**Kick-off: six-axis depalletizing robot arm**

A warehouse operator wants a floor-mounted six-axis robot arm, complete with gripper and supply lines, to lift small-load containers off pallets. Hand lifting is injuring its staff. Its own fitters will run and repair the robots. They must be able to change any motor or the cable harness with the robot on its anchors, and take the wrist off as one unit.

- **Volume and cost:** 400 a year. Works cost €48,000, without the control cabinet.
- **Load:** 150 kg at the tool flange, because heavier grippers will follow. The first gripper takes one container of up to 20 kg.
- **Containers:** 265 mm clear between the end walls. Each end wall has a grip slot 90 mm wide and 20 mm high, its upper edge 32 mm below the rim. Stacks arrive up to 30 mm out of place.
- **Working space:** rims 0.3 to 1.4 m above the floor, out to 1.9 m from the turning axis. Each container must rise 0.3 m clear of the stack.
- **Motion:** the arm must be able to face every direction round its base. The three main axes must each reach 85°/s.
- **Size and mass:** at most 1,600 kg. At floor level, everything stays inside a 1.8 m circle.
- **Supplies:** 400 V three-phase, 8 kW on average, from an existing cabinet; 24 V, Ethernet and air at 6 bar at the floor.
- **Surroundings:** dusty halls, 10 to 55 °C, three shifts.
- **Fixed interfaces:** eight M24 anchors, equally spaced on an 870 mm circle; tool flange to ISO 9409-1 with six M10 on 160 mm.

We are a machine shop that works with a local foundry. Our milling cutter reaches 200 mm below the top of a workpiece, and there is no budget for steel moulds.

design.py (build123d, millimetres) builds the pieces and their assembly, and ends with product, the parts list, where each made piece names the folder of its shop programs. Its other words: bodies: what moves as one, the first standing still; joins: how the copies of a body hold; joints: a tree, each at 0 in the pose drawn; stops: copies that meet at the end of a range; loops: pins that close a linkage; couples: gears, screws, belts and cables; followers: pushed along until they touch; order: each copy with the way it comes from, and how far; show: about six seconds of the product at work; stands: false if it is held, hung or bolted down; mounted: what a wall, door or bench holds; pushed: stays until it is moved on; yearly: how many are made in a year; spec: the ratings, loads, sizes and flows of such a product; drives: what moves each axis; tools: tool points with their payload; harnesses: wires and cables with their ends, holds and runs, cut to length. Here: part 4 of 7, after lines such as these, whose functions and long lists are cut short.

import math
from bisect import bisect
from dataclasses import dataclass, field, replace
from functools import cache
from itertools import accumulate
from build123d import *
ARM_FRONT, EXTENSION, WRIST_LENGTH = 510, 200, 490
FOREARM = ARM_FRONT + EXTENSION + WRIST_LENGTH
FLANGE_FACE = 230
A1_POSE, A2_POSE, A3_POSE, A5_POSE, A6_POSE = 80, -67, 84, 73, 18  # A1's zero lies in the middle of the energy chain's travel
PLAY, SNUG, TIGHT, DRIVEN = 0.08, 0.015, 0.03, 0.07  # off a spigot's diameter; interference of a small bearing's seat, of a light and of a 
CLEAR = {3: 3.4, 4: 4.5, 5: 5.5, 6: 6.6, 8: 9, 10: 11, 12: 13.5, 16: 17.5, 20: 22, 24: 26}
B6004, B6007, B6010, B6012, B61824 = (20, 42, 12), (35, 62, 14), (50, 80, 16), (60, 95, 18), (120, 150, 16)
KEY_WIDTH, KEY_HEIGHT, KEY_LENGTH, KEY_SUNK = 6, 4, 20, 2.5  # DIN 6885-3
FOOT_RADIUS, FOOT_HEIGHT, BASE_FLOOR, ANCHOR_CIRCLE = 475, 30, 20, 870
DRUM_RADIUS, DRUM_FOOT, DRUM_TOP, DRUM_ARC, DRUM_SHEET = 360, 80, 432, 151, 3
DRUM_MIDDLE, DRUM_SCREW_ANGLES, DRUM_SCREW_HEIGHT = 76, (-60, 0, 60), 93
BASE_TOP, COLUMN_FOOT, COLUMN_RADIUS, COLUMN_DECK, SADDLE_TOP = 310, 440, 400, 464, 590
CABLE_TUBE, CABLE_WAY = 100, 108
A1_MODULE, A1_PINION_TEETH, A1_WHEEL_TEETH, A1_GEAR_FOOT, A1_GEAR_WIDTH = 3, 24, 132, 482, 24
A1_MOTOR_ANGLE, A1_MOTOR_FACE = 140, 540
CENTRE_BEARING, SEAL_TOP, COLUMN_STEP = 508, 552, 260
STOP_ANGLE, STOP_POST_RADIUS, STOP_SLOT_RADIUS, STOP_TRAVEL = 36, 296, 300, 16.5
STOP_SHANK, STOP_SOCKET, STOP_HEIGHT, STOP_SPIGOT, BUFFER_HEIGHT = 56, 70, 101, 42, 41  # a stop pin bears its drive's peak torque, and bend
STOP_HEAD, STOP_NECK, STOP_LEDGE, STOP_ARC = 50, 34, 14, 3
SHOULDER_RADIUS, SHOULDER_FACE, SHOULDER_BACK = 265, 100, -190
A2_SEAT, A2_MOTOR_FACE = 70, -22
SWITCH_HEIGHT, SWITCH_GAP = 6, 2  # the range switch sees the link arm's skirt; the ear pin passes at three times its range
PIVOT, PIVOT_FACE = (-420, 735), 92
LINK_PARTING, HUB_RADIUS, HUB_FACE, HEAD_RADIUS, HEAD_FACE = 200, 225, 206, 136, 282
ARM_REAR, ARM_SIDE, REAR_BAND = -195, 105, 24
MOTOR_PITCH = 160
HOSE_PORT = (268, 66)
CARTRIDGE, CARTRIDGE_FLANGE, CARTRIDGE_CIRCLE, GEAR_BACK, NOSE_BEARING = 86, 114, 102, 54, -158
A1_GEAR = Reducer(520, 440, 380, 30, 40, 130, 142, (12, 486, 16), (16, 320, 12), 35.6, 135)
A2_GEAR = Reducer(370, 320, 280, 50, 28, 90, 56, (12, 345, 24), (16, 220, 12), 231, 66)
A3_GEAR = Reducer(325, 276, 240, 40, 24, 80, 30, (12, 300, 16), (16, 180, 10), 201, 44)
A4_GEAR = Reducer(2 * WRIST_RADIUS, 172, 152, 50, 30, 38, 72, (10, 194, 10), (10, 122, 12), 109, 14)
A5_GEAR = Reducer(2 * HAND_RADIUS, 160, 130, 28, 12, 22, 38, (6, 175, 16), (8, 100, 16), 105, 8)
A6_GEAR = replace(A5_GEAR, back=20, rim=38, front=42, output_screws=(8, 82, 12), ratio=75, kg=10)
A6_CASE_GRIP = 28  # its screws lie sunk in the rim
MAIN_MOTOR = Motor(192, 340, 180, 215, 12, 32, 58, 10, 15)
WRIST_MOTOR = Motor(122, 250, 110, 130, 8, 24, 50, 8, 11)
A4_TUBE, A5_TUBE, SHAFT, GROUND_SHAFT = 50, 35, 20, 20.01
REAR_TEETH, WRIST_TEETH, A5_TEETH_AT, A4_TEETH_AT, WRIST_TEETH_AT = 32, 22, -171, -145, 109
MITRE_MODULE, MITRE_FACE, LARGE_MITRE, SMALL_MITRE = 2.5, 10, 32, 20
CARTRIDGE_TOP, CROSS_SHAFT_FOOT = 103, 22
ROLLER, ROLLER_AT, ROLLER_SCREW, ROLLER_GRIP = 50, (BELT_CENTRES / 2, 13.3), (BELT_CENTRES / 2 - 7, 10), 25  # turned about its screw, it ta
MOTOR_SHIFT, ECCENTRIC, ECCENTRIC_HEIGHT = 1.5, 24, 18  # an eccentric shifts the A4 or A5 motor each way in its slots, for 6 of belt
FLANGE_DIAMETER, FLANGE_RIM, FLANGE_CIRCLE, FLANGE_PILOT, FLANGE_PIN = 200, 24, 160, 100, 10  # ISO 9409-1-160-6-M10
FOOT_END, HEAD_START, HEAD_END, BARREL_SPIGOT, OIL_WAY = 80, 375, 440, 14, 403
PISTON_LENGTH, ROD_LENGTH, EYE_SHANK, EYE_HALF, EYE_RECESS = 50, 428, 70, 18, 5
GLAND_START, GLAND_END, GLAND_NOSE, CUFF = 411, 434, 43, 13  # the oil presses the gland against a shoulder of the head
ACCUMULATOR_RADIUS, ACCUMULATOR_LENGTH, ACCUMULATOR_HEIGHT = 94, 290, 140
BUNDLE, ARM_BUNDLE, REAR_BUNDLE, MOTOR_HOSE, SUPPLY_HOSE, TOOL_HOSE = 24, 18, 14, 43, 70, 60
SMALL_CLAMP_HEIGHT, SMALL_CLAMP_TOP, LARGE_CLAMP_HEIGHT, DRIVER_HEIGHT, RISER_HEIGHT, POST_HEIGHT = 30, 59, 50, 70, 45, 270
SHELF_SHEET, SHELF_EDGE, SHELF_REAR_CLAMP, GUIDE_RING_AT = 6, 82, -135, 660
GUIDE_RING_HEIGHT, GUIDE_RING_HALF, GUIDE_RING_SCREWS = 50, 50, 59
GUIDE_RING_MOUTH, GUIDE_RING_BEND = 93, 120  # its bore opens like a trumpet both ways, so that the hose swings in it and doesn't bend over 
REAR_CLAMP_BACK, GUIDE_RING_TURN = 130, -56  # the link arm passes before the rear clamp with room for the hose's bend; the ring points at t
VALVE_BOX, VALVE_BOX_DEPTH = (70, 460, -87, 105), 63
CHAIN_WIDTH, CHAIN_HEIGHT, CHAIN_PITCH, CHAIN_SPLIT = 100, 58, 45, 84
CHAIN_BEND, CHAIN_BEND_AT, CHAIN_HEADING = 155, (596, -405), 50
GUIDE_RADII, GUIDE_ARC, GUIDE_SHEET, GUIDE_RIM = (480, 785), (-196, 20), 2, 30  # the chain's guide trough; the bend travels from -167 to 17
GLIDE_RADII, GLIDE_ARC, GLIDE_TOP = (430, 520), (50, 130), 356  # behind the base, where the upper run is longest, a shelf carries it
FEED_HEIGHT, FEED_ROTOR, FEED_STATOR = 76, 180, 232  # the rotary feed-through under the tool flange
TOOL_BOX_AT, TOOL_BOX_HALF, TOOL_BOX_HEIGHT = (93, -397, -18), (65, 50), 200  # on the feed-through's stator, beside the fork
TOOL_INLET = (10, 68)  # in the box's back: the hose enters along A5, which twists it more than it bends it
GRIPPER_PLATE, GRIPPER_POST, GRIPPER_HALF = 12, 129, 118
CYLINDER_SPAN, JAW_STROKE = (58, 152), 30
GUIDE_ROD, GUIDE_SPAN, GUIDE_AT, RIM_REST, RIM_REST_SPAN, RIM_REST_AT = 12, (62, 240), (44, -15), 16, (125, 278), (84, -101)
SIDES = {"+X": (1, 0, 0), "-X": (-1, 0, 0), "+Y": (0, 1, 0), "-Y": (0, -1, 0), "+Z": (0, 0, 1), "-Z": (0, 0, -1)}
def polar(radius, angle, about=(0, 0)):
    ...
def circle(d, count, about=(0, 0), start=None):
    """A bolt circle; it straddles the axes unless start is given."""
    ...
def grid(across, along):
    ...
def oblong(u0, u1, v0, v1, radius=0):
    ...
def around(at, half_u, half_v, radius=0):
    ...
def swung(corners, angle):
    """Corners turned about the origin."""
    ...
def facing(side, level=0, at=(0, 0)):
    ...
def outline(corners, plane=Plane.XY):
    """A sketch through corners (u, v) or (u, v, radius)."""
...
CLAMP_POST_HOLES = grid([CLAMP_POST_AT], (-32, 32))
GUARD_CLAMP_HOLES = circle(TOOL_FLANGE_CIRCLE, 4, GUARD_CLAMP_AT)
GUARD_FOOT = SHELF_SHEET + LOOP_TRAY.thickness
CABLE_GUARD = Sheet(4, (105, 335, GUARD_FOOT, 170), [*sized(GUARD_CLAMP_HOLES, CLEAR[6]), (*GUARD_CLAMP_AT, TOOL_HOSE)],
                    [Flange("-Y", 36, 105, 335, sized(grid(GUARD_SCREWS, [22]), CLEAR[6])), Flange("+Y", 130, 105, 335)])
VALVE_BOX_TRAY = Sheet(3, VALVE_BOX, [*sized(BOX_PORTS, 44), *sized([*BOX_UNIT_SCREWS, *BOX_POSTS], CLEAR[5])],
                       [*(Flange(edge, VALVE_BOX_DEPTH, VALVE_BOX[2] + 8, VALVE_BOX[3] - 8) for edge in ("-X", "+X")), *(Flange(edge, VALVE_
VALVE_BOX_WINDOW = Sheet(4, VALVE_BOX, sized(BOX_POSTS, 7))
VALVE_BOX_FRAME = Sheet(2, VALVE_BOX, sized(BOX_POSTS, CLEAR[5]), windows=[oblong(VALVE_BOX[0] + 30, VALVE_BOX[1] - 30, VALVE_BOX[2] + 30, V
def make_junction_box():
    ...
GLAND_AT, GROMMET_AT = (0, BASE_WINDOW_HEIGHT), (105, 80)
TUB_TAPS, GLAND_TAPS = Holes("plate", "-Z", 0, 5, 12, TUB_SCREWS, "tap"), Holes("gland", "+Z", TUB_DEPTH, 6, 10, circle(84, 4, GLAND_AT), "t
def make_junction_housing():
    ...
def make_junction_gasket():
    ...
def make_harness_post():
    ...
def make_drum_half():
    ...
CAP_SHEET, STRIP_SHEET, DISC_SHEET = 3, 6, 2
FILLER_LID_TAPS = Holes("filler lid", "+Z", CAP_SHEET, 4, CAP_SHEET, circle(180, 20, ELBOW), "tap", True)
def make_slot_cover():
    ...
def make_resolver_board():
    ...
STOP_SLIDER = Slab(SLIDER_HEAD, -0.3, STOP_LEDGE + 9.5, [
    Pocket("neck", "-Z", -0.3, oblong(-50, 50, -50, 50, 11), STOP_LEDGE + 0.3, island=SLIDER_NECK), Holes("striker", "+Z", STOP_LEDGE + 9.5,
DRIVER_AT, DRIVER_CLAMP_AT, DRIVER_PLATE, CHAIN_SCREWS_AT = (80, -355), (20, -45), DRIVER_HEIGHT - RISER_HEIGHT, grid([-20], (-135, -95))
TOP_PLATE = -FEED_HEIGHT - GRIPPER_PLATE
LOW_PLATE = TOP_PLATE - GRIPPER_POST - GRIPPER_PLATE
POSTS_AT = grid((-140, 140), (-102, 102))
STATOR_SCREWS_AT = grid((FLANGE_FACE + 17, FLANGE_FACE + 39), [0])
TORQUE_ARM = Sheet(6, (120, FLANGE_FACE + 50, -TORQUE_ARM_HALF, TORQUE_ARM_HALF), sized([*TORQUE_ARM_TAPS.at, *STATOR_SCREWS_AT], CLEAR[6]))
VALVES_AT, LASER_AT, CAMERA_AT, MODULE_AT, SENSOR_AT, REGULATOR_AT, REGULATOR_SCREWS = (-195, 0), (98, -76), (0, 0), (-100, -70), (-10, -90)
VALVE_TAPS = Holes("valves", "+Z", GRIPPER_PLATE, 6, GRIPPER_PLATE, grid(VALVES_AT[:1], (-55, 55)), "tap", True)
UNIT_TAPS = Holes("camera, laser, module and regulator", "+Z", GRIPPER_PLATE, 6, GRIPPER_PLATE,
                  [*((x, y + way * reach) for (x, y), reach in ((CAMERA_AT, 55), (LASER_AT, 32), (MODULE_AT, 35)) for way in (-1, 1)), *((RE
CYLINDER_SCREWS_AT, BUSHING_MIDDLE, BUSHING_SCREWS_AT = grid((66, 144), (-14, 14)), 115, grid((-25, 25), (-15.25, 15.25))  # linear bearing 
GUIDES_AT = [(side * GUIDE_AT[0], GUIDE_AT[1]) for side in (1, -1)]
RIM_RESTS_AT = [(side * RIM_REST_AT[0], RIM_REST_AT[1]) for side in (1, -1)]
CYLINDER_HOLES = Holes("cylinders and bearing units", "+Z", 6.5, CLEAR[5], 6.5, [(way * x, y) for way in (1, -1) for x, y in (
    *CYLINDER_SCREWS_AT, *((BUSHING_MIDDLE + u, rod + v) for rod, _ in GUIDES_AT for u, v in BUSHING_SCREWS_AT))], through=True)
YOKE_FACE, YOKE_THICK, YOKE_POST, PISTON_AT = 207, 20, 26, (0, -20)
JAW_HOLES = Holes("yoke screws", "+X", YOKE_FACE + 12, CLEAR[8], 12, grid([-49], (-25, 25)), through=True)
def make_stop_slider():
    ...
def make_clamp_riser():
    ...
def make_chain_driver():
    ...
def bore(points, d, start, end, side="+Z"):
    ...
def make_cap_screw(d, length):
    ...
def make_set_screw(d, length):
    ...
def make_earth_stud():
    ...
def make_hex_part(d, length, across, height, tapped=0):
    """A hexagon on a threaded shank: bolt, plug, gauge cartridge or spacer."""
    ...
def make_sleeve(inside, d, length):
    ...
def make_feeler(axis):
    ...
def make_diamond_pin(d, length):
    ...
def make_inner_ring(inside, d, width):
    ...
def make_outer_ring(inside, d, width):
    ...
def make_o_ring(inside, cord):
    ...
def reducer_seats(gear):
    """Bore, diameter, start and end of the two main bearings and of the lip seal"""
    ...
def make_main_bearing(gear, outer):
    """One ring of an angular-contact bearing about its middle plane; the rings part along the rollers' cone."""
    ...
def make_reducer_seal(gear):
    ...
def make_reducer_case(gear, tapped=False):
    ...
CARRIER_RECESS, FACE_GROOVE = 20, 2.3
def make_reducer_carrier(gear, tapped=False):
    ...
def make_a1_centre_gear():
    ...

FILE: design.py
def make_input_gear(steps, socket=None, key=KEY_WIDTH, keyed_at=None):
    """A reducer's input: steps (diameter, from, to), and a keyed socket (diameter, from, to) for the shaft that drives it."""
    with BuildPart() as gear:
        Turning(steps).build()
        if socket:
            ring(0, socket[0] - TIGHT, *socket[1:], mode=Mode.SUBTRACT)
            hub_keyway(*socket, key)
        if keyed_at:
            machine([keyway(SHAFT, keyed_at), DISC_TAP])
    return gear.part


def motor_sockets(motor):
    """Mouths of the power and the resolver socket, and the way that their plugs come out."""
    if motor == MAIN_MOTOR:
        return [Vector(x, motor.square / 2 + 16, motor.length - 40) for x in (24, -24)], Vector(0, 1, 0)
    return [Vector(x, motor.square / 2 + 54, motor.length - 50) for x in (-19, 19)], Vector(0, 0, -1)


def motor_rooms(motor):
    """Diameter of the air gap, and where winding, brake and resolver end."""
    return 0.55 * motor.square, motor.length - 100, motor.length - 50, motor.length - 12


def make_motor_stator(motor):
    shift = MOTOR_SHIFT * (motor == WRIST_MOTOR)
    half, corner, (gap, winding, brake, resolver) = motor.square / 2, motor.circle / math.sqrt(8) - motor.screw - 1.5 * shift, motor_rooms(motor)
    cross = lambda h: [(u * c - v * s, u * s + v * c, r) for c, s in ((1, 0), (0, 1), (-1, 0), (0, -1)) for u, v, r in ((h, corner, 2), (corner, corner, 6), (corner, h, 2))]
    mouths, way = motor_sockets(motor)
    with BuildPart() as stator:
        prism(oblong(-half, half, -half, half, 12), 0, motor.flange)
        prism(cross(half - 3), motor.flange, motor.length)
        prism(cross(half), winding, brake)
        ring(0, motor.spigot - 1.5 * PLAY, -3.5, 0)
        for mouth, socket in zip(mouths, (23 if way.Z else 40, 23)):
            if way.Z:
                prism(oblong(mouth.X - 14, mouth.X + 14, half - 5, mouth.Y + 14, 6), mouth.Z + 14, mouth.Z + 42)
            ring(0, socket, -20, 0, Plane(mouth, z_dir=way))
        bore(circle(motor.circle, 4), CLEAR[motor.screw], 0, motor.flange)
        if shift:
            with BuildSketch():
                with Locations(*circle(motor.circle, 4)):
                    SlotCenterToCenter(2 * shift, CLEAR[motor.screw])
            extrude(amount=motor.flange, mode=Mode.SUBTRACT)
        turned([(0, -4), (motor.shaft / 2 + 4.1, -4), (motor.shaft / 2 + 4.1, 30), (gap / 2 + 0.5, 30), (gap / 2 + 0.5, winding), (0.35 * motor.square, winding), (0.35 * motor.square, brake),
                (26, brake), (26, resolver), (0, resolver)], mode=Mode.SUBTRACT)
    return stator.part


def make_motor_rotor(motor):
    gap, winding, _, resolver = motor_rooms(motor)
    with BuildPart() as rotor:
        Turning([(motor.shaft, -motor.shaft_length, -3), (motor.shaft + 8, -3, 31), (gap, 31, winding - 1), (20, winding - 1, resolver - 3)]).build()
        prism(oblong(-motor.key / 2, motor.key / 2, 2 - motor.shaft_length, -8, motor.key / 2 - 0.1), 5, key_top(motor.shaft, motor.key) - 0.3, "X")
    return rotor.part


def make_motor_brake(motor):
    _, winding, brake, _ = motor_rooms(motor)
    with BuildPart() as unit:
        ring(20.4, 0.7 * motor.square, winding + 4, brake)
        ring(0.5 * motor.square, motor.square, winding + 12, winding + 16, mode=Mode.SUBTRACT)
    return unit.part


def make_motor_resolver(motor):
    with BuildPart() as unit:
        ring(20.4, 52, motor_rooms(motor)[3] - 27, motor_rooms(motor)[3])
    return unit.part


# ================================================================ Fittings
def make_accumulator():
    r, end = ACCUMULATOR_RADIUS, ACCUMULATOR_LENGTH
    with BuildPart() as vessel:
        turned([(0, 18), (r, 18, 80), (r, end - 14, 80), (0, end - 14)])
        turned([(0, -16), (ACCUMULATOR_PORT.d / 2, -16), (ACCUMULATOR_PORT.d / 2, 0), (21, 0), (21, end, 3), (0, end)])
        ring(0, 2 * r + 3, end / 2 - 3, end / 2 + 7)
        turned([(0, 27), (r - 9, 27, 71), (r - 9, end - 23, 71), (0, end - 23)], mode=Mode.SUBTRACT)
        ring(0, 12, -16, 30, mode=Mode.SUBTRACT)
    return vessel.part


def make_gauge():
    with BuildPart() as gauge:
        turned([(0, -11), (6, -11), (6, 0), (9, 0), (9, 12), (31.5, 12, 3), (31.5, 38), (29, 38), (29, 36), (0, 36)])
    return gauge.part


def make_bellows():
    """Drawn at one length, its mouth sliding on the rod"""
    folds, neck = [(33 if k % 2 else 26, CUFF + 5 + 6 * k) for k in range(17)], GLAND_NOSE / 2 - 0.2  # the cuff is stretched over the gland's nose
    with BuildPart() as bellows:
        turned([(neck, 0), (neck + 2.5, 0), (neck + 2.5, CUFF + 1), *folds, (18.2, 116), *((r - 2.5, z - 0.2) for r, z in folds[-2::-1]), (neck, CUFF + 1)])
    return bellows.part


def make_bellows_clip():
    inside = GLAND_NOSE + 4.4
    with BuildPart() as clip:
        ring(inside, inside + 1.4, 2, 11)
        ring(0, 8, -10, 10, facing("+Y", 0, (inside / 2 + 4.3, 6.5)))
    return clip.part


def make_buffer(d, height, screw):
    with BuildPart() as buffer:
        turned([(CLEAR[screw] / 2, 0), (d / 2, 0), (d / 2, height, 3), (0.8 * screw, height), (0.8 * screw, height - screw - 1), (CLEAR[screw] / 2, height - screw - 1)])
    return buffer.part


def make_small_clamp(grip):
    """The hose runs along X."""
    with BuildPart() as clamp:
        prism(oblong(-14, 14, -40, 40, 5), 0, SMALL_CLAMP_TOP)
        bore([(0, SMALL_CLAMP_HEIGHT)], grip, -15, 15, "+X")
        bore(grid([0], (-32, 32)), CLEAR[6], 0, SMALL_CLAMP_TOP)
    return clamp.part


def make_large_clamp(grip, length):
    with BuildPart() as clamp:
        prism(oblong(-20, 20, -66, 66, 6), 0, LARGE_CLAMP_HEIGHT + 10)
        ring(0, grip + 12, -length / 2, length / 2, facing("+X", 0, (0, LARGE_CLAMP_HEIGHT)))
        for at in (-length / 2, -4, length / 2 - 8):
            ring(0, grip + 19, at, at + 8, facing("+X", 0, (0, LARGE_CLAMP_HEIGHT)))
        bore([(0, LARGE_CLAMP_HEIGHT)], grip, -length, length, "+X")
        bore(grid([0], (-55, 55)), CLEAR[8], 0, 99)
    return clamp.part


def make_guide_ring():
    """The hose slides through it along X."""
    with BuildPart() as guide:
        prism(oblong(-20, 20, -GUIDE_RING_SCREWS - 11, GUIDE_RING_SCREWS + 11, 6), 0, 30)
        axis, mouth, end = facing("+X", 0, (0, GUIDE_RING_HEIGHT)), GUIDE_RING_MOUTH / 2, GUIDE_RING_HALF
        ring(0, 2 * GUIDE_RING_HEIGHT - 1, -end, end, axis)
        turned([(0, -end), (mouth, -end), (TOOL_HOSE / 2 - 2, 0, GUIDE_RING_BEND), (mouth, end), (0, end)], axis, Mode.SUBTRACT)
        bore(grid([0], (-GUIDE_RING_SCREWS, GUIDE_RING_SCREWS)), CLEAR[8], 0, 30)
    return guide.part


def make_hose_flange(grip, screw_circle=84):
    with BuildPart() as flange:
        prism(around((0, 0), *[screw_circle / 2 - 4] * 2, 7), 0, 7)
        ring(0, grip + 12, 7, 26)
        ring(0, grip, 0, 26, mode=Mode.SUBTRACT)
        bore(circle(screw_circle, 4), CLEAR[6], 0, 7)
    return flange.part


def make_unit(blocks, holes=(), hole=CLEAR[6], ports=()):
    """A bought device: blocks (x0, x1, y0, y1, z0, z1), screw holes along Z, and round ports (side, level, at, diameter, length)."""
    with BuildPart() as unit:
        add([prism(oblong(*block[:4], 2), *block[4:], mode=Mode.PRIVATE) for block in blocks])
        for side, level, at, d, length in ports:
            ring(0, d, -1, length, facing(side, level, at))
        bore(holes, hole, -200, 200)
    return unit.part


TOOL_BOX_SCREWS_AT, TOOL_BOX_BRACKET = grid([16 - TOOL_BOX_HALF[0]], (18, 80)), 8
COUPLERS_AT, OUTLETS_AT, OUTLET_FACE = grid((-52, -28, -4, 20), [-28]), grid((39, -39, 13, -13), [11 - FEED_HEIGHT]), 114


def make_tool_box():
    (x, y), high = TOOL_BOX_HALF, TOOL_BOX_HEIGHT
    with BuildPart() as box:
        prism(around((0, 0), x, y, 4), 0, high)
        prism(around((0, 0), x - 2, y - 2, 2), 4, high - 2, mode=Mode.SUBTRACT)
        with BuildPart(mode=Mode.SUBTRACT):  # the lid's seam
            prism(around((0, 0), x + 7, y + 7), high - 14, high - 12)
            prism(around((0, 0), x - 1, y - 1, 3), 0, high, mode=Mode.SUBTRACT)
        for at in (-12, 12):  # spare air outlets
            ring(0, 14, -1, 14, facing("-Y", -y, (at, 72)))
            turned([(0, 18), (6, 18), (6, 32), (4, 32), (4, 72), (0, 72)], facing("+Z", 0, (at, -y - 8)))
        for at in TOOL_BOX_SCREWS_AT:
            ring(0, 14, -12, 0, facing("+Y", y, at))
        bore(TOOL_BOX_SCREWS_AT, 6, y - 10, y, "+Y")
        ring(0, TOOL_HOSE + 12, -28, 24, facing("+Y", y, TOOL_INLET))
        ring(0, TOOL_HOSE, -29, 30, facing("+Y", y, TOOL_INLET), Mode.SUBTRACT)
    return box.part


def make_feed_rotor():
    with BuildPart() as rotor:
        Turning([(FLANGE_DIAMETER, -FEED_HEIGHT, 21 - FEED_HEIGHT), (FEED_ROTOR, 21 - FEED_HEIGHT, 0), (FLANGE_PILOT - PLAY, 0, 6)], [(70, -FEED_HEIGHT, 6)], chamfer=1).build()
        prism(oblong(86, OUTLET_FACE - 8, -52, 52, 3), -FEED_HEIGHT, 21 - FEED_HEIGHT)
        for at in OUTLETS_AT:
            ring(0, 14, -9, 0, facing("+X", OUTLET_FACE, at))
        bore(FLANGE_TAPS.at, CLEAR[10], -FEED_HEIGHT, 0)
        bore([(FLANGE_CIRCLE / 2, 0)], FLANGE_PIN + 0.2, -12, 0)
    return rotor.part


def make_feed_stator():
    """Its arm carries the junction box and leads the box's lines to the ring, above the gripper's valves."""
    back, left = TOOL_BOX_AT[1] + TOOL_BOX_HALF[1], TOOL_BOX_AT[0] - TOOL_BOX_HALF[0] + 4
    with BuildPart() as stator:
        prism(oblong(left, left + 24, 12, 48, 4), back, -70, "Y")
        prism(oblong(left, left + 24, -12, 76, 4), back, back + TOOL_BOX_BRACKET, "Y")
        bore([(TOOL_BOX_AT[0] + x, TOOL_BOX_AT[2] + z) for x, z in TOOL_BOX_SCREWS_AT], CLEAR[6], back, back + TOOL_BOX_BRACKET, "+Y")
        prism(swung(oblong(96, 115, -26, 26, 3), -62), -4, 34)
        ring(0, FLANGE_DIAMETER + 4, -4, 48, mode=Mode.SUBTRACT)
        Turning([(FEED_STATOR, 23 - FEED_HEIGHT, -3)], [(FEED_ROTOR + 0.2, 23 - FEED_HEIGHT, -3)], chamfer=2).build()
        prism(oblong(-TORQUE_ARM_HALF - 0.2, TORQUE_ARM_HALF + 0.2, TORQUE_ARM_SEAT, FEED_STATOR), -FEED_HEIGHT, 0, mode=Mode.SUBTRACT)
        bore(STATOR_TAPS_AT, 6, TORQUE_ARM_SEAT - 11, TORQUE_ARM_SEAT, "+Y")
    return stator.part


STATOR_TAPS_AT = [(0, FLANGE_FACE - x) for x, _ in STATOR_SCREWS_AT]
CYLINDER_PORTS_AT, CYLINDER_SIZE, THROTTLE_REACH, THROTTLE_DROP = grid((100, 130), [0]), 40, 22, 11


def make_jaw_cylinder():
    start, end = CYLINDER_SPAN
    with BuildPart() as body:
        prism(oblong(-CYLINDER_SIZE / 2, CYLINDER_SIZE / 2, -CYLINDER_SIZE, 0, 2), start, end, "X")
        bore(CYLINDER_SCREWS_AT, 5, -11, 0)
        bore(CYLINDER_PORTS_AT, 5, -CYLINDER_SIZE, 5 - CYLINDER_SIZE)
        bore([PISTON_AT], 10.1, start + 20, end, "+X")
        bore([PISTON_AT], 25.1, 92, 104 + JAW_STROKE, "+X")
    return body.part


def make_jaw_slide():
    shoulder = YOKE_FACE - YOKE_THICK
    with BuildPart() as slide:
        Turning([(25, 92 + JAW_STROKE, 104 + JAW_STROKE), (10, 104 + JAW_STROKE, shoulder - 4), (16, shoulder - 4, shoulder), (8, shoulder, YOKE_FACE + 12)]).build()
    return slide.part


def make_throttle():
    """The hose leaves along Y."""
    with BuildPart() as valve:
        turned([(0, -4), (2.5, -4), (2.5, 0), (5.5, 0), (5.5, 18), (2, 18), (2, 24), (4.5, 24), (4.5, 30), (0, 30)])
        ring(0, 10.5, 0, THROTTLE_REACH, facing("+Y", 0, (0, THROTTLE_DROP)))
    return valve.part


def make_bushing_unit():
    with BuildPart() as unit:
        prism([(-21, 0), (21, 0), (21, -24), (12, -24), (9, -28), (-9, -28), (-12, -24), (-21, -24)], -35, 35, "X")
        bore([(0, GUIDE_AT[1])], GUIDE_ROD + 0.04, -35, 35, "+X")
        bore(BUSHING_SCREWS_AT, 5, -12, 0)
    return unit.part


def make_shaft_collar():
    with BuildPart() as collar:
        ring(GUIDE_ROD, 26, -11, 0)
        prism(oblong(-0.6, 0.6, -14, 0), -11, 0, mode=Mode.SUBTRACT)
        ring(0, 7, 0, 11, facing("+X", 1, (-9.5, -5.5)))
    return collar.part


def make_silencer():
    with BuildPart() as silencer:
        turned([(0, -6), (5, -6), (5, 0), (8, 0), (8, 6), (6.5, 6), (6.5, 30, 3), (0, 30)])
    return silencer.part


CHAIN_FLOOR = GUIDE_SHEET + CHAIN_HEIGHT / 2
CHAIN_WAY = [(60, -470, 404, -90), (200, -474, 406, -90), (340, -476, 391, -86), (465, -464, 369, -74), (540, -442, 353, -58),
             *((*polar(polar(CHAIN_BEND, a)[1], CHAIN_HEADING, CHAIN_BEND_AT), CHAIN_FLOOR + CHAIN_BEND + polar(CHAIN_BEND, a)[0], CHAIN_HEADING - 90) for a in range(10, 181, 34)),
             *((x, y, CHAIN_FLOOR, pins) for x, y, pins in ((500, -488, -57), (340, -562, -72), (130, -598, -87), (-100, -575, -105), (-330, -460, -128), (-490, -260, -154), (-545, -30, -175), (-540, 110, -180)))]


@cache
def chain_links():
    """The links of the A1 energy chain along their way; each station gives the direction of the links' pins."""
    way = Edge.make_spline([station[:3] for station in CHAIN_WAY])
    marks = [0, *accumulate(math.dist(a[:3], b[:3]) for a, b in zip(CHAIN_WAY, CHAIN_WAY[1:]))]
    count, half, high, links = round(way.length / CHAIN_PITCH), CHAIN_WIDTH / 2, CHAIN_HEIGHT / 2, []
    shapes, end = [], CHAIN_PITCH / 2 + 14
    for inset in (0, 5):
        with BuildPart() as link:
            prism([(-end, 12 - high), (12 - end, -high), (end - 12, -high), (end, 12 - high), (end, high - 12), (end - 12, high), (12 - end, high), (-end, high - 12)], inset - half, half - inset, "Y")
            prism(oblong(-50, 50, inset + 9 - half, half - inset - 9), -40, 40, mode=Mode.SUBTRACT)
            for z in (-high, high - 6):
                prism(oblong(-7, 7, 6 - half, half - 6), z, z + 6)
            for side, x in grid(("+Y", "-Y"), (-CHAIN_PITCH / 2, CHAIN_PITCH / 2)) * (not inset):  # heads of the pins
                turned([(0, -1), (8, -1), (8, 1), (5, 3), (0, 3)], facing(side, half * sum(SIDES[side]), (x, 0)))
        shapes.append(link.part)
    for k in range(count):
        run = (k + 0.5) / count * marks[-1]
        i = bisect(marks, run) - 1
        pins = Vector(*polar(1, CHAIN_WAY[i][3] + (CHAIN_WAY[i + 1][3] - CHAIN_WAY[i][3]) * (run - marks[i]) / (marks[i + 1] - marks[i])), 0)
        rear, front = way @ (k / count), way @ ((k + 1) / count)
        links.append(Plane((rear + front) / 2, front - rear, (front - rear).cross(pins)).location * shapes[k % 2])
    return links


CHAIN_END_TOP = COLUMN_DECK


def make_chain_upper_run():
    """The chain is drawn as two stiff runs that part at the foot of its bend"""
    with BuildPart() as run:
        prism(oblong(25, 85, -524, -416, 4), 362, CHAIN_END_TOP)
        add([link for link in chain_links() if link.center().Z > CHAIN_SPLIT - 20])
        split(bisect_by=Plane.XY.offset(CHAIN_SPLIT + 0.4))
        bore([(DRIVER_AT[0] + x, DRIVER_AT[1] + y) for x, y in CHAIN_SCREWS_AT], 8, CHAIN_END_TOP - 24, CHAIN_END_TOP)
    return run.part


def make_chain_lower_run():
    with BuildPart() as run:
        prism(oblong(-594, -486, 96, 150, 4), GUIDE_SHEET, 64)
        for x, d in ((-570, 20), (-540, 14), (-510, 14)):  # the cell's air, 24 V and Ethernet plug in here
            ring(0, d, -1, 16, facing("+Y", 150, (x, 42)))
        prism(oblong(-495, -425, 58, 134, 4), FOOT_HEIGHT, FOOT_HEIGHT + 6)
        add([link for link in chain_links() if link.center().Z < CHAIN_SPLIT + 30])
        split(bisect_by=Plane.XY.offset(CHAIN_SPLIT), keep=Keep.BOTTOM)
        split(bisect_by=Plane.XY.offset(GUIDE_SHEET))
        bore(CHAIN_FOOT_TAPS.at, CLEAR[8], 0, 40)
    return run.part


def sector(profile, start, end):
    """Revolves corners (radius, height) about Z between two angles."""
    return revolve(outline(profile, Plane(Rot(0, 0, start) * Plane.XZ.location)), Axis.Z, end - start)


def make_chain_guide():
    """The trough in which the lower run and the bend travel, with lugs on the base's foot."""
    (inner, outer), level = GUIDE_RADII, GUIDE_TAPS.level
    with BuildPart() as guide:
        sector([(inner, 0), (outer, 0), (outer, GUIDE_RIM), (outer - GUIDE_SHEET, GUIDE_RIM), (outer - GUIDE_SHEET, GUIDE_SHEET), (inner, GUIDE_SHEET)], *GUIDE_ARC)
        for a in GUIDE_LUGS[:3]:
            sector([(inner - 40, level), (inner, level), (inner, 0), (inner + 4, 0), (inner + 4, level + 4), (inner - 40, level + 4)], a - 2, a + 2)
        bore(GUIDE_TAPS.at, CLEAR[8], 0, 40)
    return guide.part


def make_glide_shelf():
    (near, far), level, post = GLIDE_RADII, GUIDE_TAPS.level, FOOT_RADIUS - 4
    with BuildPart() as shelf:
        sector(oblong(near, far, GLIDE_TOP - 6, GLIDE_TOP), *GLIDE_ARC)
        for a in GUIDE_LUGS[3:]:
            sector([(post - 32, level), (post + 12, level), (post + 12, GLIDE_TOP - 6), (post, GLIDE_TOP - 6), (post, level + 4), (post - 32, level + 4)], a - 3, a + 3)
        bore(GUIDE_TAPS.at, CLEAR[8], 0, 40)
    return shelf.part


# ================================================================ Where things sit
ALONG_X = facing("+X").location  # a turned piece's z along X, its x along Y
FLIP = Rot(180, 0, 0)
A1_CASE_AT, A1_CARRIER_AT = (Rot(0, 0, turn) * Pos(0, 0, COLUMN_FOOT) * FLIP for turn in (A1_MOTOR_ANGLE, 0))
A2_CASE_AT, A2_CARRIER_AT = COLUMN * Pos(*SHOULDER, A2_SEAT), LINK * Pos(0, 0, A2_SEAT)
A3_CASE_AT, A3_CARRIER_AT = ARM * Pos(0, 0, ARM_SIDE), LINK * Pos(*ELBOW, ARM_SIDE)
A4_GEAR_AT = WRIST * Pos(A4_SEAT, 0) * ALONG_X
A5_CASE_AT, A5_CARRIER_AT = (frame * Pos(0, 0, A5_SEAT) * FLIP for frame in (HAND, WRIST))
A6_CASE_AT, A6_CARRIER_AT = HAND * Pos(A6_SEAT, 0) * ALONG_X, TOOL * FLIP * Pos(0, 0, A6_SEAT - FLANGE_FACE)
MAIN_MOTORS = [Pos(*A1_MOTOR_XY, A1_MOTOR_FACE), COLUMN * Pos(*SHOULDER, A2_MOTOR_FACE) * FLIP * Rot(0, 0, 90), ARM * Pos(0, 0, -ARM_SIDE) * FLIP * Rot(0, 0, -90)]
PINION_TURN = Rot(0, 0, A1_MOTOR_ANGLE + 180 / A1_PINION_TEETH)
MAIN_ROTORS = [MAIN_MOTORS[0] * PINION_TURN, MAIN_MOTORS[1] * Rot(0, 0, -90), MAIN_MOTORS[2] * Rot(0, 0, 90)]
WRIST_MOTORS = [ARM * facing("-X", ARM_REAR, at).location for at in WRIST_MOTORS_AT]
SHAFTS = FORE * ALONG_X
CARTRIDGES = [*(WRIST * facing(side, 0, at).location for side, at in CARTRIDGES_IN_FORK), HAND * ALONG_X]
CROSS_SHAFTS = [at * Rot(0, 0, turn) for at, turn in zip(CARTRIDGES, (180 / LARGE_MITRE, 180 / SMALL_MITRE, -A5_POSE, 180 / SMALL_MITRE))]
DRIVING_MITRES = SHAFTS * Pos(0, 0, APEX) * FLIP
A5_INPUT = WRIST * FLIP
KEYS = [*(SHAFTS * Pos(d / 2, 0, z) for d, spots in ((A4_TUBE, A4_KEYS), (A5_TUBE, A5_KEYS), (SHAFT, A6_KEYS)) for z in spots),
        *(at * Pos(SHAFT / 2, 0, z) for at in CROSS_SHAFTS for z in CROSS_KEYS), A5_INPUT * Pos(SHAFT / 2, 0, CROSS_KEYS[1])]
GEAR_END, BELT_END = (Pos(0, 0, z) for z in (GEAR_BACK, CARTRIDGE_TOP - B6004[2]))
CROSS_BEARINGS = [*(at * GEAR_END for at in (*CARTRIDGES, A5_INPUT)), CARTRIDGES[3] * BELT_END, SHAFTS * Pos(0, 0, FOREARM + NOSE_BEARING)]  # open, in oil
PULLEY_BEARINGS = [at * BELT_END for at in (*CARTRIDGES[:3], A5_INPUT)]  # outside the oil seals: sealed and greased for life
CROSS_SEALS = [at * Pos(0, 0, CROSS_SEAL_FOOT) for at in (*CARTRIDGES[:3], A5_INPUT)]  # the fourth cartridge has oil on both sides
ROOT = FORE * Pos(ARM_FRONT + EXTENSION, 0)
ELBOW_CAP = LINK * Pos(0, 0, HEAD_FACE - CAP_SHEET)
HOLDER = ROOT * Pos(0, 0, -HOLDER_SEAT) * FLIP
CYLINDER_AXIS = BALANCER * ALONG_X
ROD_START = BALANCER_LENGTH - EYE_SHANK - ROD_LENGTH

PISTON = CYLINDER_AXIS * Pos(0, 0, ROD_START - PISTON_LENGTH)
PANEL = facing("+X", PANEL_X).location
TUB = PANEL * Pos(0, 0, BOX_SHEET + GASKET_SHEET)
HARNESS_GLAND, GROMMET = TUB * Pos(*GLAND_AT, TUB_DEPTH), TUB * Pos(*GROMMET_AT, TUB_DEPTH - 2 - TUB_WALL)
BOARD = PANEL * Pos(*BOARD_AT, BOX_SHEET + BOARD_STANDOFF)
BUS_BLOCK, AIR_BLOCK = (INTERFACE * Pos(*at) for at in (BUS_BLOCK_AT, AIR_BLOCK_AT))
POST = COLUMN * Pos(10, COLUMN_DECK, -293)
COVER_BRACKETS = [FORE * Rot(turn, 0, 0) * Plane((ARM_REAR, 0, 0), (0, 0, 1), (-1, 0, 0)).location for turn in (0, 180)]
SHELF_PLATE = SHELF * facing("-Y", SHELF_SHEET).location
ON_SHELF = SHELF * facing("+Y", SHELF_SHEET).location
BOX, GUARD = SHELF * Pos(0, 0, SHELF_EDGE), SHELF * Pos(0, 0, SHELF_BACK)
IN_BOX = BOX * Pos(0, 0, VALVE_BOX_TRAY.thickness)
SWITCH = COLUMN * Pos(*SHOULDER, SHOULDER_FACE) * Rot(0, 0, SWITCH_ANGLE)  # the link arm's skirt covers it while the link arm is drawn back
STOP = Rot(0, 0, STOP_ANGLE + 180) * Pos(STOP_SLOT_RADIUS, 0, COLUMN_FOOT)
STRIKER = STOP * Pos(0, 0, STOP_SLIDER.bottom) * FLIP
STOP_PINS = [*places(A1_STOP_SEAT), *(COLUMN * at for at in places(A2_STOP_SEATS))]
STOP_BUFFERS = [at * Pos(0, 0, STOP_HEIGHT - BUFFER_HEIGHT) for at in STOP_PINS]
EARTH_STUD = places(EARTH_TAP)[0]
MOTOR_PULLEYS = [SHAFTS * Pos(MOTOR_PITCH, 0, A4_TEETH_AT), SHAFTS * Pos(-MOTOR_PITCH, 0, A5_TEETH_AT)]
SET_SCREWS = [at * facing("+X", key_top(WRIST_MOTOR.shaft, WRIST_MOTOR.key) + 7.7, tap.at[0]).location for at, tap in zip(MOTOR_PULLEYS, (A4_PULLEY_SET_TAP, PULLEY_SET_TAP))]
PULLEY_DISCS = [at * Pos(0, 0, WRIST_PULLEY_TOP) for at in (*CROSS_SHAFTS[:3], A5_INPUT)]
A4_SEAL_AT, A4_BEARINGS = SHAFTS * Pos(0, 0, A4_SEAL_PLATE_AT), [SHAFTS * Pos(0, 0, z) for z in A4_BEARINGS_AT]
DRIVER = Pos(*DRIVER_AT, COLUMN_DECK)
RISERS = [DRIVER * Pos(*DRIVER_CLAMP_AT, DRIVER_PLATE) * Rot(0, 0, 90), ON_SHELF * Pos(SHELF_REAR_CLAMP, REAR_CLAMP_BACK, RISER_HEIGHT)]
BUNDLE_CLAMP = POST * facing("+Y", POST_HEIGHT, (0, 55)).location * Rot(0, 0, 90)
ARM_CLAMP = ARM * facing("-Z", ARM_CLAMP_TAPS.level, ARM_CLAMP_AT).location
MOTOR_HOSE_CLAMP = LINK * Pos(*HEAD_CLAMP_AT, HEAD_CLAMP_TAPS.level)
HOSE_FLANGES = [COLUMN * Pos(*TUNNEL, TUNNEL_TAPS.level), ARM * Pos(*HOSE_PORT, ARM_SIDE)]
FAR_GLAND = ARM * Pos(*HOSE_PORT, -ARM_SIDE) * FLIP
SUPPLY_CLAMPS = [DRIVER * Pos(*DRIVER_CLAMP_AT, DRIVER_HEIGHT), LINK * Pos(290, -10, LINK_PAD), RISERS[1] * Pos(0, 0, RISER_HEIGHT) * Rot(0, 0, 90)]
TOOL_CLAMP, GUIDE_RING = GUARD * Pos(*GUARD_CLAMP_AT) * FLIP, ON_SHELF * Pos(GUIDE_RING_AT, 0) * Rot(0, 0, GUIDE_RING_TURN)
STATOR = Pos(TOOL.position)
TOOL_BOX, VALVES = STATOR * Pos(*TOOL_BOX_AT), TOOL * Pos(*VALVES_AT, -FEED_HEIGHT)
TORQUE_ARM_AT = HAND * Pos(0, 0, -TORQUE_ARM_SEAT) * FLIP
CAMERA, LASER, MODULE, REGULATOR = (TOOL * Pos(*at, LOW_PLATE + GRIPPER_PLATE) for at in (CAMERA_AT, LASER_AT, MODULE_AT, REGULATOR_AT))
SENSOR = TOOL * Pos(*SENSOR_AT, LOW_PLATE) * FLIP
JAW_SIDES = [TOOL * Pos(0, 0, LOW_PLATE) * Rot(0, 0, turn) for turn in (0, 180)]
YOKES = [side * ALONG_X for side in JAW_SIDES]
GUIDE_RODS, RIM_RESTS = ([yoke * Pos(*at) for yoke in YOKES for at in spots] for spots in (GUIDES_AT, RIM_RESTS_AT))
BUSHING_UNITS = [side * Pos(BUSHING_MIDDLE, y) for side in JAW_SIDES for y, _ in GUIDES_AT]
THROTTLES = [side * Pos(*at, -CYLINDER_SIZE) * Rot(0, 180, 0) for side in JAW_SIDES for at in CYLINDER_PORTS_AT]
SILENCERS_AT = grid((-22, 22), [16])
GAUGE_CARTRIDGES = [frame * facing(*gauge[:3]).location for frame, gauge in zip((Pos(), LINK, ARM, HOLDER, WRIST, HAND * A6_FEELER), GAUGES.values())]

# Bought devices: blocks, screw holes, hole size, ports
POWER_SOCKET = ([(-70, 70, -21.5, 21.5, -5, 0), (-60, 60, -21.5, 21.5, -29, -5), (-55, 55, -17, 17, 0, BOX_SHEET)], POWER_SOCKET_HOLES, CLEAR[4])
DATA_SOCKET = ([(-17.5, 17.5, -17.5, 17.5, -5, 0)], DATA_SOCKET_HOLES, CLEAR[4], [("-Z", -5, (0, 0), 23, 20), ("+Z", 0, (0, 0), 23, 6)])
RANGE_SWITCH = ([(202, 236, -13, 13, 0, SWITCH_HEIGHT), (230, 252, -19, 19, 0, SWITCH_HEIGHT)], SWITCH_SCREWS_AT, CLEAR[5], [("+X", 252, (0, SWITCH_HEIGHT / 2), 5, 8)])
SPARE_OUTLETS_AT, DUST_CAP_THREAD, M12_PITCH = [(18, -66), (-42, -91)], 8, {12: 1}  # sockets M12 of IEC 61076-2-101, wired inside the distributor
BUS_DISTRIBUTOR = ([(-80, 80, -30, 30, 0, 15), (-62, 38, -108, -20, 0, 15)], grid((-72, 72), [0]), CLEAR[5], [("+Z", 15, at, 16, 13) for at in grid((-48, 0, 48), (-15, 15))])
AIR_DISTRIBUTOR = ([(-40, 40, -20, 20, 0, 15), (-22, 22, -45, 45, 0, 50)], grid((-32, 32), [0]), CLEAR[5], [("+Y", 45, (0, 28), 22, 45), ("+X", 22, (20, 34), 16, 10), ("-Y", -45, (0, 34), 16, 10)])
WEAR_PAD = ([(-55, 55, -32, 32, 0, 10), (-20, 20, -32, 32, 10, 18), (-55, -40, -32, 32, 10, 18), (40, 55, -32, 32, 10, 18)], grid((-30, 30), [0]))
SERVICE_UNIT = ([(104, 261, 28, 76, 0, 4), (124, 178, -40, 78, 0, 48), (184, 240, -20, 78, 0, 44)], BOX_UNIT_SCREWS[:2], CLEAR[5],
                [("+Z", 44, (212, 30), 40, 10), ("-Y", -40, (151, 24), 36, 22), *(("-Z", 0, at, 16, 14) for at in BOX_PORTS[:2])])
BUS_COUPLER = ([(288, 438, 22, 76, 0, 4), *((306 + 20 * k, 324 + 20 * k, -45, 70, 4, 46) for k in range(6))], BOX_UNIT_SCREWS[2:], CLEAR[5],
               [("-Z", 0, at, 12, 14) for at in (*circle(20, 2, BOX_PORTS[2], -90), *circle(22, 3, BOX_PORTS[3], -120))])
VALVE_TERMINAL = ([(-12, 12, -63, 63, 0, 4), (-80, 73, -45, 45, 0, 32), *((1 + 12 * k, 12 + 12 * k, -42, 42, 32, 76) for k in range(6)), *((3 + 12 * k, 10 + 12 * k, -28, 28, 76, 86) for k in range(6))],
                  grid([0], (-55, 55)), CLEAR[6],
                  [*(("-Z", 0, (-50, y), 12, 14) for y in (-22, 22)), *((side, 45 * sum(SIDES[side]), (x, 17), 10, 8) for side in ("+Y", "-Y") for x in (-42, -22)),
                   *((side, 42 * sum(SIDES[side]), (6.5 + 12 * k, z), 9, 9) for side in ("+Y", "-Y") for k in range(6) for z in (46, 63))])
CAMERA_BODY = ([(-15, 15, -63, 63, 0, 4), (-72, 68, -42, 42, 0, 78), *((-66 + 12 * k, -60 + 12 * k, -45, 45, 8, 84) for k in range(11))], grid([0], (-55, 55)), CLEAR[6],
               [*(("-Z", 0, (x, 0), 34, 8) for x in (-25, 25)), ("+X", 68, (13, 45), 12, 10)])
LASER_BODY = ([(-12, 12, -39, 39, 0, 4), (-23, 23, -23, 23, 0, 88)], grid([0], (-32, 32)), CLEAR[6], [("-Z", 0, (0, 0), 14, 6), ("-X", -23, (8, 76), 10, 8), ("-Y", -23, (0, 62), 22, 3)])
IO_MODULE = ([(-12, 12, -43, 43, 0, 4), (-18, 18, -25, 25, 0, 112)], grid([0], (-35, 35)), CLEAR[6],
             [("+X", 18, (8, 78), 10, 6), ("-X", -18, (10, 28), 12, 8), ("+X", 18, (-12, 100), 12, 10), *(("-X", -18, (10, z), 10, 8) for z in (54, 76)), *(("-Y", -25, (-9, 22 + 19 * k), 10, 7) for k in range(5))])
JAW_REGULATOR = ([(-41, 41, -10, 10, 0, 4), (-20, 20, -18, 18, 0, 44)], grid((-REGULATOR_SCREWS, REGULATOR_SCREWS), [0]), CLEAR[6],
                 [("+X", 20, (0, 30), 12, 8), ("-X", -20, (0, 30), 12, 8), ("-Y", -18, (0, 24), 36, 14), ("+Z", 44, (0, 0), 26, 18)])
CONTAINER_SENSOR = ([(-76, 76, -12, 12, 0, 4), (-57, 57, -18, 18, 0, 108)], grid((-68, 68), [0]), CLEAR[6], [("+Y", 18, (-40, 34), 10, 8)])


def make_bus_distributor():
    with BuildPart() as distributor:
        add(make_unit(*BUS_DISTRIBUTOR))
        bore(SPARE_OUTLETS_AT, 12, 15 - DUST_CAP_THREAD - 1, 15)
    return distributor.part


def make_valve_terminal():
    with BuildPart() as terminal:
        add(make_unit(*VALVE_TERMINAL))
        bore(SILENCERS_AT, 10, -80, -72, "+X")
    return terminal.part


def over(frame, holes, grip=0):
    return [frame * at for at in places(holes, grip)]


def standing(frame, side, level, points):
    return [frame * facing(side, level, at).location for at in points]


def through_carrier(frame, gear):
    return standing(frame, "-Z", CARRIER_RECESS - gear.back, circle(*gear.output_screws[1:]))


WASHER, HOOD_WASHERS = (6.4, 18, 1.6), over(FORE, HOOD_CUTS[2]) + over(FORE, HOOD_CUTS[3])
MOTOR_WASHER, EXTENSION_WASHER, PIVOT_WASHER = (8.4, 16, 1.6), (13, 24, 2.5), (17, 45, 6)
DOWELS = standing(Pos(), "+Z", COLUMN_DECK - 15, DOWELS_AT)

# Socket cap screws, class 12.9 in reducers and striker: thread, length, body, places. All screws, set screws and the piston rod's ends go in with medium thread lock, but for those through board, acrylic and bus coupler.
SCREWS = {
    "A1 carrier screw": (16, 170, "base", through_carrier(A1_CARRIER_AT, A1_GEAR)),
    "Drum screw": (6, 12, "base", [at for holes in DRUM_TAPS for at in places(holes, DRUM_SHEET)]),
    "Floor plate screw": (5, 10, "base", places(FLOOR_TAPS, FLOOR_SHEET)),
    "Junction box screw": (8, 16, "base", places(PANEL_TAPS, BOX_SHEET)),
    "Chain foot screw": (8, 20, "base", places(CHAIN_FOOT_TAPS, 6)),
    "Chain guide screw": (8, 16, "base", places(GUIDE_TAPS, 4)),
    "Socket screw": (4, 10, "base", standing(PANEL, "-Z", -5, SOCKET_SCREWS)),
    "Board screw": (3, 6, "base", standing(BOARD, "+Z", BOARD_THICKNESS, BOARD_HOLES)),
    "A1 case screw": (12, 60, "column", places(TABLE_TAPS, A1_GEAR.rim)),
    "Column foot screw": (16, 45, "column", places(FEET_HOLES)),
    "A1 motor screw": (12, 30, "column", places(A1_MOTOR_TAPS, MAIN_MOTOR.flange)),
    "A2 motor screw": (12, 30, "column", over(COLUMN, A2_MOTOR_TAPS, MAIN_MOTOR.flange)),
    "A2 case screw": (12, 110, "column", standing(COLUMN, "-Z", A2_MOTOR_FACE, A2_CASE_HOLES.at)),
    "Pivot screw": (16, 80, "column", standing(COLUMN, "-Z", PIVOT_BACK - PIVOT_WASHER[2], [PIVOT])),
    "Range switch screw": (5, 12, "column", over(COLUMN, A2_SWITCH_TAPS, SWITCH_HEIGHT)),
    "Striker screw": (20, 45, "trailing stop", [STRIKER * Pos(0, 0, 24)]),
    "Slot cover screw": (5, 12, "column", places(SLOT_COVER_TAPS, CAP_SHEET)),
    "Interface housing screw": (8, 40, "column", places(INTERFACE_HOLES)),
    "Distributor screw": (5, 25, "column", places(DISTRIBUTOR_TAPS, 15)),
    "Chain driver screw": (8, 35, "column", places(DRIVER_TAPS, DRIVER_PLATE)),
    "Chain end screw": (8, 45, "column", standing(DRIVER, "+Z", DRIVER_PLATE, CHAIN_SCREWS_AT)),
    "Column clamp screw": (8, 120, "column", standing(SUPPLY_CLAMPS[0], "+Z", 60, grid([0], (-55, 55)))),
    "Harness post screw": (6, 16, "column", places(POST_TAPS, HARNESS_POST.thickness)),
    "Post clamp screw": (6, 65, "column", over(POST, HARNESS_POST.taps[0], SMALL_CLAMP_TOP)),
    "Tunnel flange screw": (6, 16, "column", over(COLUMN, TUNNEL_TAPS, 7)),
    "Junction housing screw": (5, 16, "base", over(TUB, TUB_TAPS, BOX_SHEET + GASKET_SHEET)),
    "Harness gland screw": (6, 16, "base", over(TUB, GLAND_TAPS, 7)),
    "A2 carrier screw": (16, 140, "link arm", through_carrier(A2_CARRIER_AT, A2_GEAR)),
    "A3 output screw": (16, 60, "link arm", over(LINK, HEAD_HOLES)),
    "Elbow cap screw": (5, 12, "link arm", over(LINK, HEAD_CAP_TAPS, CAP_SHEET)),
    "Filler lid screw": (4, 8, "link arm", over(ELBOW_CAP, FILLER_LID_TAPS, CAP_SHEET)),
    "Wear strip screw": (6, 16, "link arm", over(LINK, WEAR_STRIP_TAPS, STRIP_SHEET + WASHER[2])),
    "Wear pad screw": (6, 20, "link arm", over(LINK, WEAR_PAD_TAPS, 10)),
    "Link clamp screw": (8, 75, "link arm", over(LINK, LINK_CLAMP_TAPS, 60)),
    "Motor hose screw": (6, 70, "link arm", over(LINK, HEAD_CLAMP_TAPS, SMALL_CLAMP_TOP)),
    "A3 case screw": (12, 45, "arm", over(ARM, A3_CASE_TAPS, A3_GEAR.rim)),
    "A3 motor screw": (12, 35, "arm", over(ARM, A3_MOTOR_TAPS, MAIN_MOTOR.flange)),
    "Wrist motor screw": (8, 25, "arm", over(ARM, WRIST_MOTOR_TAPS, WRIST_MOTOR.flange + MOTOR_WASHER[2])),
    "Eccentric screw": (8, 30, "arm", over(ARM, ECCENTRIC_TAPS, ECCENTRIC_HEIGHT)),
    "Gauge holder screw": (6, 20, "arm", over(ROOT, HOLDER_TAPS, HOLDER_SHEET)),
    "Retainer screw": (5, 12, "arm", over(A4_SEAL_AT, RETAINER_TAPS, RETAINER_SHEET)),
    "Extension screw": (12, 50, "arm", over(ARM, ARM_FRONT_TAPS, EXTENSION_HOLES.depth + EXTENSION_WASHER[2])),
    "Wrist screw": (10, 190, "arm", standing(A4_GEAR_AT, "+Z", A4_GEAR.rim, WRIST_SCREWS_AT)),
    "Hose flange screw": (6, 16, "arm", over(ARM, PORT_TAPS[0], 7) + over(ARM, PORT_TAPS[1], 7)),
    "Arm clamp screw": (6, 70, "arm", over(ARM, ARM_CLAMP_TAPS, SMALL_CLAMP_TOP)),
    "Cover bracket screw": (8, 20, "arm", over(ARM, HOOD_TAPS, COVER_BRACKET.thickness)),
    "Motor cover screw": (6, 12, "arm", [at * Pos(0, 0, WASHER[2]) for at in HOOD_WASHERS]),
    "Shelf screw": (8, 20, "arm", over(ARM, SHELF_TAPS, SHELF_SHEET)),
    "Shelf clamp screw": (8, 130, "arm", standing(SUPPLY_CLAMPS[2], "+Z", 60, grid([0], (-55, 55)))),
    "Clamp post screw": (8, 65, "arm", standing(ON_SHELF, "+Z", RISER_HEIGHT, CLAMP_POST_HOLES)),
    "Guide ring screw": (8, 50, "arm", standing(GUIDE_RING, "+Z", 30, grid([0], (-GUIDE_RING_SCREWS, GUIDE_RING_SCREWS)))),
    "Guard screw": (6, 12, "arm", standing(SHELF, "+Y", GUARD_FOOT + CABLE_GUARD.thickness, grid(GUARD_SCREWS, [SHELF_BACK + 22]))),
    "Tray screw": (6, 10, "arm", standing(SHELF, "+Y", GUARD_FOOT, TRAY_SCREWS_AT)),
    "Guard clamp screw": (6, 20, "arm", standing(GUARD, "-Z", -7, GUARD_CLAMP_HOLES)),
    "Box unit screw": (5, 12, "arm", standing(BOX, "+Z", 7, BOX_UNIT_SCREWS)),
    "Box lid screw": (5, 12, "arm", standing(BOX, "+Z", VALVE_BOX_DEPTH + VALVE_BOX_WINDOW.thickness + VALVE_BOX_FRAME.thickness, BOX_POSTS)),
    "A4 carrier screw": (10, 90, "fork", through_carrier(A4_GEAR_AT, A4_GEAR)),
    "A5 output screw": (8, 35, "fork", over(A5_INPUT, INPUT_HOUSING_CUTS[0])),
    "Cartridge screw": (5, 12, "fork", [at for holes in CARTRIDGE_TAPS for at in over(WRIST, holes, 5)]),
    "Roller screw": (8, 35, "fork", [at for holes in ROLLER_TAPS for at in over(WRIST, holes, ROLLER_GRIP)]),
    "Wrist cover screw": (5, 16, "fork", [at for holes in COVER_TAPS for at in over(WRIST, holes, COVER_SEAT)]),
    "A5 case screw": (6, 25, "hand", over(HAND, A5_CASE_TAPS, A5_GEAR.rim)),
    "A6 case screw": (6, 40, "hand", over(HAND, A6_CASE_TAPS, A6_CASE_GRIP)),
    "Hand cartridge screw": (5, 12, "hand", over(HAND, HAND_CARTRIDGE_TAPS, 5)),
    "Tool flange screw": (8, 25, "flange", over(TOOL * FLIP, FLANGE_HOLES)),
    "Torque arm screw": (6, 16, "hand", standing(TORQUE_ARM_AT, "+Z", TORQUE_ARM.thickness, [hole[:2] for hole in TORQUE_ARM.holes])),
    "Tool box screw": (6, 16, "hand", standing(TOOL_BOX, "+Y", TOOL_BOX_HALF[1] + TOOL_BOX_BRACKET, TOOL_BOX_SCREWS_AT)),
    "Gripper screw": (10, 110, "flange", over(TOOL * FLIP, FLANGE_TAPS, -TOP_PLATE)),
    "Upper pillar screw": (10, 30, "flange", standing(TOOL, "+Z", -FEED_HEIGHT, POSTS_AT)),
    "Lower pillar screw": (10, 30, "flange", standing(TOOL, "-Z", LOW_PLATE, POSTS_AT)),
    "Top unit screw": (6, 16, "flange", standing(TOOL, "+Z", 4 - FEED_HEIGHT, VALVE_TAPS.at)),
    "Camera screw": (6, 16, "flange", over(TOOL * Pos(0, 0, LOW_PLATE), UNIT_TAPS, 4)),
    "Sensor screw": (6, 16, "flange", standing(SENSOR, "+Z", 4, CONTAINER_SENSOR[1])),
    "Cylinder screw": (5, 16, "flange", over(TOOL * Pos(0, 0, LOW_PLATE), CYLINDER_HOLES)),

    "Right yoke screw": (8, 30, "right jaw", over(JAW_SIDES[0] * COLUMN, JAW_HOLES)),
    "Left yoke screw": (8, 30, "left jaw", over(JAW_SIDES[1] * COLUMN, JAW_HOLES)),
}
# The tie rods are of class 8.8, and their nuts are drawn up to 40 N m
TIE_LENGTH, TIE_RODS, TIE_NUTS = 390, standing(BALANCER, "+X", HEAD_END + 11, TIES_AT), standing(BALANCER, "+X", HEAD_END, TIES_AT)
GEARS = dict(A1=A1_GEAR, A2=A2_GEAR, A3=A3_GEAR, A4=A4_GEAR, A5=A5_GEAR, A6=A6_GEAR)
O_RING_AT = Pos(0, 0, -10)


def screws(name):
    d, length, _, spots = SCREWS[name]
    return each(spots, make_cap_screw(d, length))


def main_bearings(frame, gear, outer):
    return each([frame * Pos(0, 0, (start + end) / 2) * turn for (_, _, start, end), turn in zip(reducer_seats(gear), (Pos(), FLIP))], make_main_bearing(gear, outer))


def in_face(frame, gear):
    return frame * Pos(0, 0, gear.front - FACE_GROOVE / 2)


def each(spots, piece):
    return [at * piece for at in spots]


if __name__ == "__main__":
    assembly = Compound(children=[
        Pos() * make_base_frame(),  # Base frame-1
        Pos(0, 0, FLOOR_RECESS - FLOOR_SHEET) * make_floor_plate(),  # Floor plate-1
        *each(standing(Pos(), "+Z", FOOT_HEIGHT, ANCHORS.at), make_hex_part(24, FOOT_HEIGHT, 36, 15)),  # Anchor bolt
        *each([Rot(0, 0, way * DRUM_MIDDLE) for way in (1, -1)], make_drum_half()),  # Drum half
        Pos() * make_cable_guide_tube(),  # Cable guide tube-1
        PANEL * make_junction_box(),  # Junction box-1
        PANEL * Pos(0, 0, BOX_SHEET) * make_junction_gasket(),  # Junction gasket-1
        TUB * make_junction_housing(),  # Junction housing-1
        HARNESS_GLAND * make_hose_flange(BUNDLE),  # Harness gland-1
        GROMMET * make_sleeve(6, 14, TUB_WALL),  # Grommet-1
        PANEL * Pos(*POWER_SOCKET_AT) * make_unit(*POWER_SOCKET),  # Motor socket X30-1
        PANEL * Pos(*DATA_SOCKET_AT) * make_unit(*DATA_SOCKET),  # Data socket X31-1
        EARTH_STUD * make_earth_stud(),  # Earth stud-1
        *each(STOP_PINS, make_stop_pin()),  # Stop pin
        STOP_BUFFERS[0] * make_sleeve(STOP_SPIGOT, STOP_SHANK, BUFFER_HEIGHT),  # A1 buffer-1
        *each([*places(A1_DRAIN[0], -2), *over(ARM, A3_DRAIN[0], -2)], make_set_screw(16, 12)),  # Drain plug
        STOP * make_stop_slider(),  # Stop slider-1
        STRIKER * make_buffer(STOP_HEAD, 45, 20),  # Stop striker-1
        Pos(0, 0, COLUMN_DECK) * make_slot_cover(),  # Slot cover-1
        *each(standing(PANEL, "+Z", BOX_SHEET, BOARD_POSTS), make_hex_part(3, 5, 5.5, BOARD_STANDOFF, 6)),  # Board spacer
        BOARD * make_resolver_board(),  # Resolver board-1
        BUNDLE_CLAMP * make_small_clamp(BUNDLE),  # Harness clamp-1
        Pos() * make_chain_guide(),  # Chain trough-1
        Pos() * make_glide_shelf(),  # Chain glide shelf-1
        Pos() * make_chain_lower_run(),  # Energy chain lower run-1
        Pos() * make_chain_upper_run(),  # Energy chain upper run-1
        A1_CASE_AT * make_reducer_case(A1_GEAR),  # A1 reducer case-1
        A1_CARRIER_AT * make_reducer_carrier(A1_GEAR),  # A1 reducer carrier-1
        *main_bearings(A1_CASE_AT, A1_GEAR, outer=True),  # A1 main bearing outer
        *main_bearings(A1_CARRIER_AT, A1_GEAR, outer=False),  # A1 main bearing inner
        A1_CASE_AT * make_reducer_seal(A1_GEAR),  # A1 reducer seal-1
        A1_CASE_AT * make_a1_centre_gear(),  # A1 reducer input-1
        Pos(0, 0, CENTRE_BEARING) * make_inner_ring(*B61824),  # Centre gear bearing inner-1
        Pos(0, 0, CENTRE_BEARING) * make_outer_ring(*B61824),  # Centre gear bearing outer-1
        A1_CASE_AT * O_RING_AT * make_o_ring(A1_GEAR.case - 5, 3),  # A1 O-ring-1
        Pos() * make_turntable(),  # Turntable-1
        DOWELS[0] * make_sleeve(0, 12, 30),  # Column dowel-1
        DOWELS[1] * Rot(0, 0, 12) * make_diamond_pin(12, 30),  # Diamond pin-1
        COLUMN * make_rotating_column(),  # Rotating column-1
        Pos(0, 0, SEAL_TOP - 12) * make_sleeve(CABLE_TUBE + 0.1, 120, 12),  # A1 shaft seal-1
        Pos(*A1_MOTOR_XY, A1_GEAR_FOOT) * PINION_TURN * make_a1_pinion(),  # A1 pinion-1
        *each(MAIN_MOTORS, make_motor_stator(MAIN_MOTOR)),  # Main motor stator
        *each(MAIN_ROTORS, make_motor_rotor(MAIN_MOTOR)),  # Main motor rotor
        *each(MAIN_MOTORS, make_motor_brake(MAIN_MOTOR)),  # Main motor brake
        *each(MAIN_MOTORS, make_motor_resolver(MAIN_MOTOR)),  # Main motor resolver
        *each([*over(COLUMN, COLUMN_PLUGS), *places(TABLE_PLUGS), *over(LINK, HEAD_PLUG), *over(WRIST, FORK_PLUG), *(over(HAND, hole)[0] for hole in HAND_PLUGS)], make_hex_part(16, 12, 19, 7)),  # Oil plug
        *each(GAUGE_CARTRIDGES, make_hex_part(10, GAUGE_THREAD, 15, 14)),  # Gauge cartridge
        GAUGE_CARTRIDGES[0] * make_feeler(1),  # A1 feeler-1
        GAUGE_CARTRIDGES[1] * make_feeler(2),  # A2 feeler-1
        GAUGE_CARTRIDGES[2] * make_feeler(3),  # A3 feeler-1
        GAUGE_CARTRIDGES[3] * make_feeler(4),  # A4 feeler-1
        GAUGE_CARTRIDGES[4] * make_feeler(5),  # A5 feeler-1
        GAUGE_CARTRIDGES[5] * make_feeler(6),  # A6 feeler-1
        *each(STOP_BUFFERS[1:], make_sleeve(STOP_SPIGOT, STOP_SHANK, BUFFER_HEIGHT)),  # A2 buffer
        SWITCH * make_unit(*RANGE_SWITCH),  # Range switch-1
        Pos() * make_interface_housing(),  # Interface housing-1
        BUS_BLOCK * make_bus_distributor(),  # Bus distributor-1
        *each(standing(BUS_BLOCK, "+Z", 15, SPARE_OUTLETS_AT), make_hex_part(12, DUST_CAP_THREAD, 22, 18)),  # Dust cap
        AIR_BLOCK * make_unit(*AIR_DISTRIBUTOR),  # Air shut-off valve-1
        POST * make_harness_post(),  # Harness post-1
        DRIVER * make_chain_driver(),  # Chain driver-1
        *each(RISERS, make_clamp_riser()),  # Clamp riser
        *each(SUPPLY_CLAMPS, make_large_clamp(SUPPLY_HOSE, 100)),  # Supply hose clamp
        *each(HOSE_FLANGES, make_hose_flange(MOTOR_HOSE)),  # Hose flange
        MOTOR_HOSE_CLAMP * make_small_clamp(MOTOR_HOSE),  # Motor hose clamp-1
        A2_CASE_AT * make_reducer_case(A2_GEAR, tapped=True),  # A2 reducer case-1
